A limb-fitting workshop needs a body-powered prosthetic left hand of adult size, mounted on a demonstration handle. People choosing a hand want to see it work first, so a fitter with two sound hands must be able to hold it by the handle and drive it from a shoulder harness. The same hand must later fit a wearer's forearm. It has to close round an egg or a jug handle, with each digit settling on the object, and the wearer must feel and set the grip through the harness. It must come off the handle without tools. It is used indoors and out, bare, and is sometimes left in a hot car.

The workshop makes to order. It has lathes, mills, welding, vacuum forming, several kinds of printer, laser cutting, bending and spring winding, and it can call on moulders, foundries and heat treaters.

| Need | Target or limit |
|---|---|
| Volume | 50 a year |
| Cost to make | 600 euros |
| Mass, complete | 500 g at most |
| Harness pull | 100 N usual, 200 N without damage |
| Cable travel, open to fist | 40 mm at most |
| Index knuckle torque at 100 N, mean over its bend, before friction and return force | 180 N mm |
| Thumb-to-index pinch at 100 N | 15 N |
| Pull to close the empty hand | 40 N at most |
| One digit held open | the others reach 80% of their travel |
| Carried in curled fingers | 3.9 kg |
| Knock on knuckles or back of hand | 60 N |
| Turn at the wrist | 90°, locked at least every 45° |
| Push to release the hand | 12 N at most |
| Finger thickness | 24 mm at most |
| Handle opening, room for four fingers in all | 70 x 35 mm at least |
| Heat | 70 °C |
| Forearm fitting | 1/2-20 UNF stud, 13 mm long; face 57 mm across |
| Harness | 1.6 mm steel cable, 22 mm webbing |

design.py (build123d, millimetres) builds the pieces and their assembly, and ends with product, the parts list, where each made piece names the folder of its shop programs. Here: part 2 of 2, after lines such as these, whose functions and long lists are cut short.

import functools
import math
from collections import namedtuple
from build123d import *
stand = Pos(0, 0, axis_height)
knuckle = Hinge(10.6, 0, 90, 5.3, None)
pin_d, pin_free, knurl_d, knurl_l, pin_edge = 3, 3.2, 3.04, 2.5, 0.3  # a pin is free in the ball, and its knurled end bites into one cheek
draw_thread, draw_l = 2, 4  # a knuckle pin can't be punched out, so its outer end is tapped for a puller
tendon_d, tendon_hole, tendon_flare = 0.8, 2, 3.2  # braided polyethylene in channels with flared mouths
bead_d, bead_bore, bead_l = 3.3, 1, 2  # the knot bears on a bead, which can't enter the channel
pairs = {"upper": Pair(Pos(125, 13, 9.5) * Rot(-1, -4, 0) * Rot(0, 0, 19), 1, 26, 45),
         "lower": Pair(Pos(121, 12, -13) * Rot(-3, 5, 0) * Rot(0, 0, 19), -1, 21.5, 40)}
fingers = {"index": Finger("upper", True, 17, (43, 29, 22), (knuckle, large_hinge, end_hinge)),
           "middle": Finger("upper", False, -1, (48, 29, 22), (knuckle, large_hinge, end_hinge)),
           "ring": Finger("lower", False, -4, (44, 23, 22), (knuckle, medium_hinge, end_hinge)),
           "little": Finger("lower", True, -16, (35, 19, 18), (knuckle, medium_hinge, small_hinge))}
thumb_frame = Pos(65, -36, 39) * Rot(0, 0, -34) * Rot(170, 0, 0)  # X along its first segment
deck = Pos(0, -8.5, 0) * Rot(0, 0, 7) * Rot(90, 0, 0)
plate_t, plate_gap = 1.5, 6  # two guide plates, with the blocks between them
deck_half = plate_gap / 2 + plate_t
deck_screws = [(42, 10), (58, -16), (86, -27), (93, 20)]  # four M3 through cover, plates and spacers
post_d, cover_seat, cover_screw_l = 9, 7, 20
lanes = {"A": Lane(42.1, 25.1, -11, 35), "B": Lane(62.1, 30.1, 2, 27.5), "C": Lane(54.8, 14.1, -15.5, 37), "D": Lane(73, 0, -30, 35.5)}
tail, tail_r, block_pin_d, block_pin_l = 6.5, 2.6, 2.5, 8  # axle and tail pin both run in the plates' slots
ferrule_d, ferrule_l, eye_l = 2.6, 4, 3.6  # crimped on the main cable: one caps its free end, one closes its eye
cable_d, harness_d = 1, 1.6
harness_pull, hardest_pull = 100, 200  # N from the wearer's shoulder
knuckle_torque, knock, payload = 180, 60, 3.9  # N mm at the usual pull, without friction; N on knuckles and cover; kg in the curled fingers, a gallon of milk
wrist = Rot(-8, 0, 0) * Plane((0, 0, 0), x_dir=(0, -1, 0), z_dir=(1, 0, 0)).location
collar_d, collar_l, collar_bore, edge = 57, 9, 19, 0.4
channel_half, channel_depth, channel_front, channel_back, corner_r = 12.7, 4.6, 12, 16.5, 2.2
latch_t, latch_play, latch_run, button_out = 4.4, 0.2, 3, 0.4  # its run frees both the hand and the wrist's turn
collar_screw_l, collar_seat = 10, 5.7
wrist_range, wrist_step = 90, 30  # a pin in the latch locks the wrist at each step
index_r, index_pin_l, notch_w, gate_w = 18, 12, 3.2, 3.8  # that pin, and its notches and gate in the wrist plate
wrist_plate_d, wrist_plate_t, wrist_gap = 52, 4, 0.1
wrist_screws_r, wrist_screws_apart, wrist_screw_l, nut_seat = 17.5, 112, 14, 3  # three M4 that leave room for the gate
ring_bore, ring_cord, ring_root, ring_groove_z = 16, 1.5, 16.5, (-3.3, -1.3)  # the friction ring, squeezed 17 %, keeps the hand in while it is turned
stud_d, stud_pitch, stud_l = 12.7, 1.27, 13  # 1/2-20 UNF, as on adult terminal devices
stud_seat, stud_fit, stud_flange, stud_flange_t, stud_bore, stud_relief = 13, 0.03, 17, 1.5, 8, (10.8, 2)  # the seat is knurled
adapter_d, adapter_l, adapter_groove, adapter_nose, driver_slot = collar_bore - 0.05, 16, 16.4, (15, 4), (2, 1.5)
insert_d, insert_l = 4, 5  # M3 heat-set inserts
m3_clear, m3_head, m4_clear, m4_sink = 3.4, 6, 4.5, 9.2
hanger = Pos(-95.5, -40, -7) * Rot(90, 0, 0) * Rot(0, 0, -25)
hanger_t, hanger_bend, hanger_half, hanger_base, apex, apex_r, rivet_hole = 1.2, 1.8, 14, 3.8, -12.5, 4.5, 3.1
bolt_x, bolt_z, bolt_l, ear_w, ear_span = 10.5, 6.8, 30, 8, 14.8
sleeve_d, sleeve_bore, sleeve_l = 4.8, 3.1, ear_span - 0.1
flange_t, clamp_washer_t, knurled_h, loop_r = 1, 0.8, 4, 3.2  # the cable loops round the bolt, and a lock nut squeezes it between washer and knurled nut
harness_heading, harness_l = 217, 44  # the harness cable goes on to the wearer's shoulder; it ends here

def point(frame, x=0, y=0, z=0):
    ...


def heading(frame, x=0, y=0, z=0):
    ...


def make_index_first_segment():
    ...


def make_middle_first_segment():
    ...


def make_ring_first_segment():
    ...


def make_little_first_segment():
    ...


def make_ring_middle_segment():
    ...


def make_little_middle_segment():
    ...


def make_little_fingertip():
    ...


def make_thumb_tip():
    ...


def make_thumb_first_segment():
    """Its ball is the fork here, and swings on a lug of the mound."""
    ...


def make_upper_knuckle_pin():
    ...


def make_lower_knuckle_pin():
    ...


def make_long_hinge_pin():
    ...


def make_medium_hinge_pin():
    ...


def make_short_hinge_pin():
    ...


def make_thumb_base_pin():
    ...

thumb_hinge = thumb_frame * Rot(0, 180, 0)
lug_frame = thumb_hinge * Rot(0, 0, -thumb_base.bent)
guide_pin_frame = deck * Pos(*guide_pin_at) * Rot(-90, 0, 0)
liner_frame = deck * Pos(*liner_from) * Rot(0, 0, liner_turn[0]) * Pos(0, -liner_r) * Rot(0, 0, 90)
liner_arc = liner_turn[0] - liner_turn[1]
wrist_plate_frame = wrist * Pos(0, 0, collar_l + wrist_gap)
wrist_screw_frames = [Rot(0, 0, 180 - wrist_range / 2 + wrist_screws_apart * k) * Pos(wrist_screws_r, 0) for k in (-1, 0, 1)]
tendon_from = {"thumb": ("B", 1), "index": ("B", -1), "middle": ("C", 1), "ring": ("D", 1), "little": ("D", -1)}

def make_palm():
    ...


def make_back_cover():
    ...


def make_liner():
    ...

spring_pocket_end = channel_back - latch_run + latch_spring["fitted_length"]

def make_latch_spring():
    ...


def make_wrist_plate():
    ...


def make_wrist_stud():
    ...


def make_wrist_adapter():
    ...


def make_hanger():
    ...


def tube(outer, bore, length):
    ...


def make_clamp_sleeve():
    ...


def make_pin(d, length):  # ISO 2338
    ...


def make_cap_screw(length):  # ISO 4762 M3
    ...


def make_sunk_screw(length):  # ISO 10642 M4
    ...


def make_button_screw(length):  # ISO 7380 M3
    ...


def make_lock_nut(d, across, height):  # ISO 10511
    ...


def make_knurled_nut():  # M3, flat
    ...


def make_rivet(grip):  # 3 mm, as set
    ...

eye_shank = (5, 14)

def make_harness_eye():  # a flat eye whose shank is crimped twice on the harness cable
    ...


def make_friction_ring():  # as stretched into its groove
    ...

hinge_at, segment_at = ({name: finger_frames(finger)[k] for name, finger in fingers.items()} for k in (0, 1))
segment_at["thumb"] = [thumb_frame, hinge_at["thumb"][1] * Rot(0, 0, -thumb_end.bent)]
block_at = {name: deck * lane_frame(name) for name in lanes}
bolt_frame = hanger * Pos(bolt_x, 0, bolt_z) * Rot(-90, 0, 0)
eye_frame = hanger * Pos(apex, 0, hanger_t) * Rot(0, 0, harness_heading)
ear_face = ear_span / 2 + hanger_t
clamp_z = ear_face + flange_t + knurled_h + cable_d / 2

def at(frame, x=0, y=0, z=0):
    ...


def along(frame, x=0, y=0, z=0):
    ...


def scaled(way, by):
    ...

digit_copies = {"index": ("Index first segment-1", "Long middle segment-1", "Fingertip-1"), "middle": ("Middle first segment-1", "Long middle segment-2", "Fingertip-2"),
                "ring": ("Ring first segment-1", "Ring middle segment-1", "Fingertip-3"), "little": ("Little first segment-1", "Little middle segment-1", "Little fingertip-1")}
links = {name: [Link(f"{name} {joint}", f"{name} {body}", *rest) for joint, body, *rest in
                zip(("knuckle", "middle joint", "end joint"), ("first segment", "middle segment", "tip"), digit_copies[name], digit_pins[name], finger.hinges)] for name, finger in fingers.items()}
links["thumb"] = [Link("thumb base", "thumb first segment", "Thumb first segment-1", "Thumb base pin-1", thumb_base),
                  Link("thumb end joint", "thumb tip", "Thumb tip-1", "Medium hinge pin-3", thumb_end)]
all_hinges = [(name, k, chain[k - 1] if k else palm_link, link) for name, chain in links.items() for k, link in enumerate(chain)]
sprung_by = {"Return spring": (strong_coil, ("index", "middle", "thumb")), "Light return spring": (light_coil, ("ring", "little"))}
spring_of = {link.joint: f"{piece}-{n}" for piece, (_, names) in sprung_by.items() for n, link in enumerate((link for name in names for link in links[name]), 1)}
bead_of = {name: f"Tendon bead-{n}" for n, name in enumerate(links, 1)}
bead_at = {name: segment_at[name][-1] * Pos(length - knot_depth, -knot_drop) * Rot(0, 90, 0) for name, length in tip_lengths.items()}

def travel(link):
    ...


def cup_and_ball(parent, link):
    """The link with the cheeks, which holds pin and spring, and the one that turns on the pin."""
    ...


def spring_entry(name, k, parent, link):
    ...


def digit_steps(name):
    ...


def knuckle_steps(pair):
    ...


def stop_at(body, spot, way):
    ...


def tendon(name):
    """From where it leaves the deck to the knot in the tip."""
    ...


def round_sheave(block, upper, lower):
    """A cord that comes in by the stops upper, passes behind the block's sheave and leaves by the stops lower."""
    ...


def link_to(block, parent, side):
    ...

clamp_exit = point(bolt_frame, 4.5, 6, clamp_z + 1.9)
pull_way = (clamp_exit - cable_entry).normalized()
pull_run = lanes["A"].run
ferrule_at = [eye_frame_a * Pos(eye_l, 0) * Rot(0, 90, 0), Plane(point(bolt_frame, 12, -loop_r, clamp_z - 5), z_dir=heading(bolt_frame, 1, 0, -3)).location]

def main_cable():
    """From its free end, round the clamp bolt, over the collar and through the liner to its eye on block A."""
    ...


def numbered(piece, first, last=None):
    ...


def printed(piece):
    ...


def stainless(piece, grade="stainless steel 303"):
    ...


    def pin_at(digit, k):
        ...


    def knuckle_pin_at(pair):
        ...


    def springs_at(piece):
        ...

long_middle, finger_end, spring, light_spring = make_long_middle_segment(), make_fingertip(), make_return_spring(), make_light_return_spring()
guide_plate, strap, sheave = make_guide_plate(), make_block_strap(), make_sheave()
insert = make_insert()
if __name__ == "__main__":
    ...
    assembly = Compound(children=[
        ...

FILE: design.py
        stand * wrist * Pos(-spring_pocket_end, 0, channel_depth / 2) * Rot(0, 90, 0) * make_latch_spring(),  # Latch spring-1
        stand * wrist_plate_frame * make_wrist_plate(),  # Wrist plate-1
        stand * wrist_plate_frame * make_wrist_stud(),  # Wrist stud-1
        stand * wrist_plate_frame * make_wrist_adapter(),  # Wrist adapter-1
        stand * wrist_plate_frame * Pos(0, 0, sum(ring_groove_z) / 2) * make_friction_ring(),  # Friction ring-1
        *[stand * wrist_plate_frame * frame * Pos(0, 0, (m4_sink - 8.96) / 2) * Rot(180, 0, 0) * make_sunk_screw(wrist_screw_l) for frame in wrist_screw_frames],  # Wrist screw
        *[stand * wrist_plate_frame * frame * Pos(0, 0, wrist_plate_t + nut_seat + 0.2) * make_lock_nut(4, 7, 5) for frame in wrist_screw_frames],  # Wrist nut
        stand * make_palm(),  # Palm-1
        stand * deck * make_back_cover(),  # Back cover-1
        *[stand * deck * Pos(x, y, deck_half) * Rot(180, 0, 0) * insert for x, y in deck_screws],  # Insert
        *[stand * deck * Pos(x, y, -deck_half - cover_seat) * Rot(180, 0, 0) * make_cap_screw(cover_screw_l) for x, y in deck_screws],  # Cover screw
        *[stand * deck * Pos(0, 0, z) * guide_plate for z in (plate_gap / 2, -deck_half)],  # Guide plate
        *[stand * deck * Pos(x, y, -plate_gap / 2) * tube(6, 3.2, plate_gap) for x, y in deck_screws],  # Plate spacer
        *[stand * frame * strap for frame in block_at.values()],  # Block strap
        *[stand * frame * sheave for frame in block_at.values()],  # Sheave
        *[stand * frame * Pos(x, 0, -block_pin_l / 2) * make_pin(block_pin_d, block_pin_l) for frame in block_at.values() for x in (0, -tail)],  # Block pin
        stand * liner_frame * make_liner(),  # Entry liner-1
        stand * segment_at["index"][0] * make_index_first_segment(),  # Index first segment-1
        stand * segment_at["middle"][0] * make_middle_first_segment(),  # Middle first segment-1
        stand * segment_at["ring"][0] * make_ring_first_segment(),  # Ring first segment-1
        stand * segment_at["little"][0] * make_little_first_segment(),  # Little first segment-1
        *[stand * segment_at[name][1] * long_middle for name in ("index", "middle")],  # Long middle segment
        stand * segment_at["ring"][1] * make_ring_middle_segment(),  # Ring middle segment-1
        stand * segment_at["little"][1] * make_little_middle_segment(),  # Little middle segment-1
        *[stand * segment_at[name][2] * finger_end for name in ("index", "middle", "ring")],  # Fingertip
        stand * segment_at["little"][2] * make_little_fingertip(),  # Little fingertip-1
        stand * segment_at["thumb"][0] * make_thumb_first_segment(),  # Thumb first segment-1
        stand * segment_at["thumb"][1] * make_thumb_tip(),  # Thumb tip-1
        knuckle_pin_at(pairs["upper"]) * make_upper_knuckle_pin(),  # Upper knuckle pin-1
        knuckle_pin_at(pairs["lower"]) * make_lower_knuckle_pin(),  # Lower knuckle pin-1
        *[pin_at(name, 1) * make_long_hinge_pin() for name in ("index", "middle")],  # Long hinge pin
        *[pin_at(name, 1) * make_medium_hinge_pin() for name in ("ring", "little", "thumb")],  # Medium hinge pin
        *[place * make_short_hinge_pin() for place in (*(pin_at(name, 2) for name in fingers), stand * guide_pin_frame)],  # Short hinge pin
        pin_at("thumb", 0) * make_thumb_base_pin(),  # Thumb base pin-1
        *[place * spring for place in springs_at("Return spring")],  # Return spring
        *[place * light_spring for place in springs_at("Light return spring")],  # Light return spring
        *[stand * frame * tube(bead_d, bead_bore, bead_l) for frame in bead_at.values()],  # Tendon bead
        *[stand * frame * tube(ferrule_d, cable_d, ferrule_l) for frame in ferrule_at],  # Cable ferrule
        stand * hanger * make_hanger(),  # Hanger-1
        stand * bolt_frame * Pos(0, 0, -sleeve_l / 2) * make_clamp_sleeve(),  # Clamp sleeve-1
        stand * bolt_frame * Pos(0, 0, -ear_face - flange_t) * Rot(180, 0, 0) * make_button_screw(bolt_l),  # Clamp bolt-1
        *[stand * bolt_frame * Pos(0, 0, z) * tube(12, 3.2, flange_t) for z in (-ear_face - flange_t, ear_face)],  # Flange washer
        stand * bolt_frame * Pos(0, 0, ear_face + flange_t) * make_knurled_nut(),  # Knurled nut-1
        stand * bolt_frame * Pos(0, 0, clamp_z + cable_d / 2) * tube(9, 3.2, clamp_washer_t),  # Clamp washer-1
        stand * bolt_frame * Pos(0, 0, clamp_z + cable_d / 2 + clamp_washer_t) * make_lock_nut(3, 5.5, 4),  # Clamp nut-1
        stand * eye_frame * make_harness_eye(),  # Harness eye-1
        stand * eye_frame * Pos(0, 0, 1) * make_rivet(hanger_t + 1),  # Eye rivet-1
    ])

    block_copies = {name: dict(strap=f"Block strap-{n}", sheave=f"Sheave-{n}", pins=numbered("Block pin", 2 * n - 1, 2 * n)) for n, name in enumerate(lanes, 1)}
    pulled_by = {"B": "A", "C": "A", "D": "C"}
    guide_pin = "Short hinge pin-5"
    arm, dorsal = along(wrist, z=1), along(deck, z=-1)
    bolt_way = along(bolt_frame, z=1)
    stud_thread = {"d": stud_d, "pitch": stud_pitch}
    product = {
        "name": "Body-powered prosthetic hand on a demonstration handle",
        "yearly": 50,
        "pieces": {
            **{name: printed(name) for name in (
                "Handle", "Palm", "Back cover", "Index first segment", "Middle first segment", "Ring first segment", "Little first segment", "Long middle segment",
                "Ring middle segment", "Little middle segment", "Fingertip", "Little fingertip", "Thumb first segment", "Thumb tip")},
            "Collar": {"folder": "collar", "material": "aluminium 6061-T6", "finish": "polished aluminium"},
            "Latch": {"folder": "latch", "material": "aluminium 7075-T6", "finish": "aluminium"},
            "Latch spring": {"folder": "latch_spring", "material": "stainless steel 304", "finish": "stainless steel"},
            "Wrist plate": {"folder": "wrist_plate", "material": "aluminium 6061-T6", "finish": "aluminium"},
            "Wrist stud": {"folder": "wrist_stud", "material": "stainless steel 303", "finish": "stainless steel",
                           "threads": [{"male": True, **stud_thread, "from": [0, 0, -stud_l], "to": [0, 0, 0.3 - stud_relief[1]]}]},
            "Wrist adapter": {"folder": "wrist_adapter", "material": "brass C360", "finish": "brass",
                              "threads": [{"male": False, **stud_thread, "from": [0, 0, 0], "to": [0, 0, -adapter_l]}]},
            "Guide plate": {"folder": "guide_plate", "material": "acetal (POM)", "finish": "white plastic"},
            "Block strap": {"folder": "block_strap", "material": "aluminium 5052-H32", "finish": "aluminium"},
            "Sheave": {"folder": "sheave", "material": "acetal (POM)", "finish": "white plastic"},
            **{name: {**stainless(name, "stainless spring steel 301"), "flexible": True} for name in sprung_by},
            **{name: stainless(name) for name in ("Long hinge pin", "Medium hinge pin", "Short hinge pin", "Thumb base pin", "Clamp sleeve")},
            **{f"{name.title()} knuckle pin": {**stainless(f"{name} knuckle pin"), "threads": [{"male": False, "d": draw_thread, "pitch": 0.4, "from": [0, 0, pair.pin], "to": [0, 0, pair.pin - draw_l]}]}
               for name, pair in pairs.items()},
            "Hanger": stainless("Hanger", "stainless steel 420"),
            "Insert": {"bought": f"INSERT M3x{insert_l}"},
            "Collar screw": {"bought": f"ISO4762 M3x{collar_screw_l}"},
            "Cover screw": {"bought": f"ISO4762 M3x{cover_screw_l}", "finish": "blackened steel"},
            "Wrist screw": {"bought": f"ISO10642 M4x{wrist_screw_l}"},
            "Wrist nut": {"bought": "ISO10511 M4"},
            "Friction ring": {"bought": f"ORING {ring_bore}x{ring_cord}"},
            "Index pin": {"bought": f"ISO2338 {pin_d}x{index_pin_l}"},
            "Plate spacer": {"bought": "round spacer M3 x 6, bore 3.2, outside 6, nylon", "material": "pa6", "finish": "natural white nylon", "grams": 0.138},
            "Block pin": {"bought": f"ISO2338 {block_pin_d}x{block_pin_l}"},
            "Entry liner": {"bought": "PTFE tube 4 x 2, 12 long", "material": "PTFE", "finish": "white plastic", "grams": 0.25},
            "Tendon bead": {"bought": f"brass bead {bead_d} x {bead_l}, bore {bead_bore}", "material": "brass", "finish": "brass", "grams": 0.13},
            "Cable ferrule": {"bought": f"crimp ferrule for {cable_d} mm wire rope, {ferrule_l} long", "material": "copper", "finish": "nickel", "grams": 0.15},
            "Clamp bolt": {"bought": f"ISO7380 M3x{bolt_l}", "finish": "stainless steel"},
            "Flange washer": {"bought": "penny washer M3, 12 x 1, blackened steel", "material": "steel", "finish": "blackened steel", "grams": 0.8},
            "Clamp nut": {"bought": "ISO10511 M3"},
            "Clamp washer": {"bought": "large or penny washer ISO7093 M3, 9 x 0.8, zinc steel", "material": "steel", "finish": "zinc steel", "grams": 0.35},
            "Knurled nut": {"bought": f"flat knurled nut M3, 12 x {knurled_h}, blackened steel", "material": "steel", "finish": "blackened steel", "grams": 3.1,
                            "threads": [{"male": False, "d": 3, "pitch": 0.5, "from": [0, 0, 0], "to": [0, 0, knurled_h]}]},
            "Harness eye": {"bought": "crimp eye terminal for 1.6 mm wire rope, 3 mm hole", "material": "stainless steel", "finish": "stainless steel", "grams": 0.8},
            "Eye rivet": {"bought": f"RIVET 3x{hanger_t + 1}"}},
        "bodies": {
            "handle": ["Handle-1", "Collar-1", "Latch spring-1", *numbered("Insert", 1, 4), *numbered("Collar screw", 1, 4)],
            "latch": ["Latch-1", "Index pin-1"],
            "palm": ["Palm-1", "Back cover-1", "Wrist plate-1", "Wrist stud-1", "Wrist adapter-1", "Friction ring-1", guide_pin, "Entry liner-1",
                     *numbered("Wrist screw", 1, 3), *numbered("Wrist nut", 1, 3), *numbered("Insert", 5, 8), *numbered("Cover screw", 1, 4), *numbered("Guide plate", 1, 2),
                     *numbered("Plate spacer", 1, 4), "Upper knuckle pin-1", "Lower knuckle pin-1", *(spring_of[links[name][0].joint] for name in fingers)],
            **{link.body: [link.copy, *(copy for *_, parent, other in all_hinges if cup_and_ball(parent, other)[0] is link for copy in (other.pin, spring_of[other.joint]))] for *_, link in all_hinges},
            **{chain[-1].body: [chain[-1].copy, bead_of[name]] for name, chain in links.items()},
            **{f"block {name}": [copies["strap"], *copies["pins"], *["Cable ferrule-1"] * (name == "A")] for name, copies in block_copies.items()},
            **{f"sheave {name}": [copies["sheave"]] for name, copies in block_copies.items()},
            "hanger": ["Hanger-1", "Clamp sleeve-1", "Clamp bolt-1", "Knurled nut-1", "Clamp washer-1", "Clamp nut-1", "Harness eye-1", "Eye rivet-1", "Cable ferrule-2", *numbered("Flange washer", 1, 2)]},
        "joins": [
            *([pin, cup, "press"] for pin, cup in {link.pin: cup_and_ball(parent, link)[0].copy for *_, parent, link in all_hinges}.items()),
            *([pin, copies["strap"], "press"] for copies in block_copies.values() for pin in copies["pins"]),
            *([f"Insert-{n}", "Handle-1" if n <= 4 else "Palm-1", "press"] for n in range(1, 9)),  # they are knurled and melted in
            [guide_pin, "Palm-1", "press"], ["Entry liner-1", "Palm-1", "press"],
            ["Wrist stud-1", "Wrist plate-1", "press"], ["Index pin-1", "Latch-1", "press"]],
        "joints": [
            # The hanger has no guide: it hangs between its two taut cables and moves along them
            {"name": "pull", "type": "slide", "on": "handle", "moves": "hanger", "at": at(Pos(clamp_exit)), "axis": list(pull_way), "range": [-pull_run, 0], "holds_by": "hand"},
            {"name": "release button", "type": "slide", "on": "handle", "moves": "latch", "at": at(wrist, collar_d / 2, 0, channel_depth / 2), "axis": along(wrist, x=-1), "range": [0, latch_run]},
            {"name": "wrist", "type": "hinge", "on": "handle", "moves": "palm", "at": at(wrist, z=collar_l), "axis": arm, "range": [0, wrist_range],
             "after": {"release button": latch_run}, "holds_by": ["Index pin-1", "Wrist plate-1"]},
            *({"name": f"block {name}", "type": "slide", "on": "palm", "moves": f"block {name}", "at": at(block_at[name]), "axis": along(block_at[name], x=-1), "range": [-lane.run, 0]} for name, lane in lanes.items()),
            *({"name": f"sheave {name}", "type": "hinge", "on": f"block {name}", "moves": f"sheave {name}", "at": at(block_at[name]), "axis": along(deck, z=1)} for name in lanes),
            *({"name": link.joint, "type": "hinge", "on": parent.body, "moves": link.body, "at": at(segment_at[name][k]), "axis": along(segment_at[name][k], z=-1), "range": [-travel(link), 0]}
              for name, k, parent, link in all_hinges)],
        "stops": [
            *({"joint": link.joint, "at": end, "between": [link.copy, parent.copy]} for *_, parent, link in all_hinges for end in (-travel(link), 0)),
            *({"joint": f"block {name}", "at": end, "between": [pin, "Guide plate-1"]} for name, lane in lanes.items() for end, pin in zip((-lane.run, 0), block_copies[name]["pins"])),
            # These two stop the pull through the main cable; past the open end the cable only goes slack
            *({"joint": "pull", "at": end, "between": [pin, "Guide plate-1"]} for end, pin in zip((-pull_run, 0), block_copies["A"]["pins"])),
            *({"joint": "wrist", "at": end, "between": ["Index pin-1", "Wrist plate-1"]} for end in (0, wrist_range)),
            {"joint": "release button", "at": 0, "between": ["Latch-1", "Wrist adapter-1"]},
            {"joint": "release button", "at": latch_run, "between": ["Latch-1", "Collar-1"]}],
        # The cords share force, not travel: the sheaves turn, the knuckles lead, and each digit stops by itself on an object.
        # The ratios are the means from open hand to empty fist, with the sheaves at rest
        "couples": [
            {"follows": "block A", "drive": "pull", "ratio": 1, "cable": True},
            *({"follows": f"block {name}", "drive": f"block {parent}", "ratio": lanes[name].run / lanes[parent].run, "cable": True}
              for name, parent in pulled_by.items()),
            *({"follows": link.joint, "drive": f"block {tendon_from[name][0]}", "ratio": travel(link) / lanes[tendon_from[name][0]].run, "cable": True}
              for name, _, _, link in all_hinges)],
        "springs": [
            *(spring_entry(*entry) for entry in all_hinges),
            {"copy": "Latch spring-1", "from": ["handle", at(wrist, -spring_pocket_end, 0, channel_depth / 2)], "to": ["latch", at(wrist, latch_run - channel_back, 0, channel_depth / 2)]}],
        # There is no supply, board or sensor: the wearer's harness is the only source of power.
        # Thumb, index and middle finger get about a quarter of the pull each, ring and little finger an eighth.
        # With friction the hand starts to close at 8 N and is a fist at 33 N; at 100 N thumb and index pinch with 3 N.
        "cables": [
            {"d": harness_d, "finish": "stainless steel", "through": [stop_at("hanger", point(eye_frame, x, 0, 0.5), heading(eye_frame, 1)) for x in (eye_shank[0] + 2, harness_l)]},
            {"d": cable_d, "finish": "dark grey steel", "through": main_cable()},
            *({"d": tendon_d, "finish": "grey cord", "through": round_sheave(block, upper, lower)} for block, upper, lower in (
                ("A", link_to("B", "A", 1), link_to("C", "A", -1)), ("B", tendon("thumb"), tendon("index")),
                ("C", tendon("middle"), link_to("D", "C", -1)), ("D", tendon("ring"), tendon("little"))))],
        "tools": [{"on": "Palm-1", "at": at(Pos(120, -15, 0)), "payload_kg": payload}],
        # With the arm hanging, a jug's handle lies in the hooked fingers; its weight is put on the fist's first segments
        "carries": [{"on": [copies[0] for copies in digit_copies.values()], "newtons": round(9.81 * payload), "way": [1, 0, 0]}],
        # The cords are threaded and knotted, and the main cable is crimped, before the upper guide plate goes on; they are no steps here
        "order": [
            {"put": ["Handle-1"]},
            {"put": numbered("Insert", 1, 4), "from": arm, "travel": 10},
            {"group": "wrist unit", "steps": [
                {"put": ["Collar-1"]},
                {"group": "latch", "steps": [{"put": ["Latch-1"]}, {"put": ["Index pin-1"], "from": arm, "travel": 10}]},
                {"put": ["@latch"], "from": scaled(arm, -1), "travel": 15},
                {"put": ["Latch spring-1"], "from": scaled(arm, -1), "travel": 10}]},
            {"put": ["@wrist unit"], "from": arm, "travel": 15},
            {"put": numbered("Collar screw", 1, 4), "from": arm, "travel": 20},
            {"group": "hand", "steps": [
                {"put": ["Palm-1"]},
                {"put": numbered("Insert", 5, 8), "from": dorsal, "travel": 35},
                {"put": [guide_pin], "from": [0, 0, 1], "travel": 20},
                {"put": ["Entry liner-1"], "turn": {"at": at(liner_frame), "axis": along(liner_frame, z=-1), "angle": liner_arc + 8}, "path": [scaled(along(deck, 1, -1), 7), scaled(dorsal, 35)]},
                *({"put": [nut], "path": [[8, 0, 0], [14, -point(wrist * frame).Y, -point(wrist * frame).Z], [0, 40, 0]]} for nut, frame in zip(numbered("Wrist nut", 1, 3), wrist_screw_frames)),
                {"group": "wrist plate", "steps": [
                    {"put": ["Wrist plate-1"]},
                    {"put": ["Wrist stud-1"], "from": arm, "travel": 25}]},
                {"put": ["@wrist plate"], "from": scaled(arm, -1), "travel": 15},
                {"put": numbered("Wrist screw", 1, 3), "from": scaled(arm, -1), "travel": 20},
                {"put": ["Wrist adapter-1"], "from": scaled(arm, -1), "travel": 20},
                {"put": ["Friction ring-1"], "from": scaled(arm, -1), "travel": 25},
                *knuckle_steps("upper"),
                *knuckle_steps("lower"),
                {"group": "thumb", "steps": [*digit_steps("thumb"), {"put": [spring_of["thumb base"]], "from": along(thumb_hinge, x=1), "travel": 25}]},
                {"put": ["@thumb"], "from": along(lug_frame, x=-1), "travel": 30},
                {"put": ["Thumb base pin-1"], "from": along(thumb_frame, z=-1), "travel": 30},
                {"put": ["Guide plate-1"], "from": dorsal, "travel": 40},
                {"put": ["Cable ferrule-1"], "path": [scaled(along(ferrule_at[0], z=-1), 10), scaled(dorsal, 35)]},
                *({"group": f"block {name}", "steps": [
                    {"put": [copies["strap"]]},
                    {"put": [copies["sheave"]], "from": along(block_at[name], y=1), "travel": 15},
                    {"put": copies["pins"], "from": dorsal, "travel": 12}]} for name, copies in block_copies.items()),
                *({"put": [f"@block {name}"], "from": dorsal, "travel": 35} for name in lanes),
                {"put": numbered("Plate spacer", 1, 4), "from": dorsal, "travel": 35},
                {"put": ["Guide plate-2"], "from": dorsal, "travel": 35},
                {"put": ["Back cover-1"], "from": dorsal, "travel": 35},
                {"put": numbered("Cover screw", 1, 4), "from": dorsal, "travel": 45}]},
            {"put": ["@hand"], "from": arm, "travel": 25, "aside": {copy: scaled(along(wrist, x=-1), latch_run - latch_play) for copy in ("Latch-1", "Index pin-1")}},
            {"group": "hanger", "steps": [
                {"put": ["Hanger-1"]},
                {"put": ["Harness eye-1"], "from": along(hanger, z=1), "travel": 10},
                {"put": ["Eye rivet-1"], "from": along(hanger, z=1), "travel": 10},
                {"put": ["Clamp sleeve-1"], "from": along(hanger, z=1), "travel": 12},
                {"put": ["Flange washer-1"], "from": scaled(bolt_way, -1), "travel": 10},
                {"put": ["Clamp bolt-1"], "from": scaled(bolt_way, -1), "travel": 40},
                *({"put": [copy], "from": bolt_way, "travel": 20} for copy in ("Flange washer-2", "Knurled nut-1", "Clamp washer-1", "Clamp nut-1"))]},
            {"put": ["@hanger"], "from": [0, -1, 0], "travel": 30},
            {"put": ["Cable ferrule-2"], "from": along(ferrule_at[1], z=1), "travel": 6}],
        "show": [
            {"move": {"pull": -pull_run}, "seconds": 1.2},
            {"move": {"pull": 0}, "seconds": 1},
            {"move": {"pull": -pull_run, "release button": latch_run}, "seconds": 0.8},
            {"move": {"wrist": 2 * wrist_step}, "seconds": 0.7},
            {"move": {"pull": -pull_run / 4, "release button": 0}, "seconds": 0.8},
            {"move": {"pull": -pull_run, "release button": latch_run}, "seconds": 0.6},
            {"move": {"wrist": 0}, "seconds": 0.7},
            {"move": {"pull": 0, "release button": 0}, "seconds": 0.8}],
        "stands": False,
        "mounted": ["Handle-1"],  # the operator's hand holds it
        # The prints have 40 to 50 % infill inside their walls; they are drawn solid
        "spec": {"grams": 400, "mates": [["Wrist stud-1", "1/2-20"]],
                 "loads": [{"joint": "pull", "newtons": hardest_pull}, {"on": "Palm-1", "newtons": knock, "way": [0, -1, 0], "at": at(Pos(115, 19, 40))},
                           {"on": "Back cover-1", "newtons": knock, "way": [0, -1, 0], "at": at(Pos(75, 23, 10))}],
                 "work": [{"drive": "pull", "by": "arm", "out": "index knuckle", "travel": knuckle.bent, "newtons": knuckle_torque, "rated": harness_pull}]},
    }
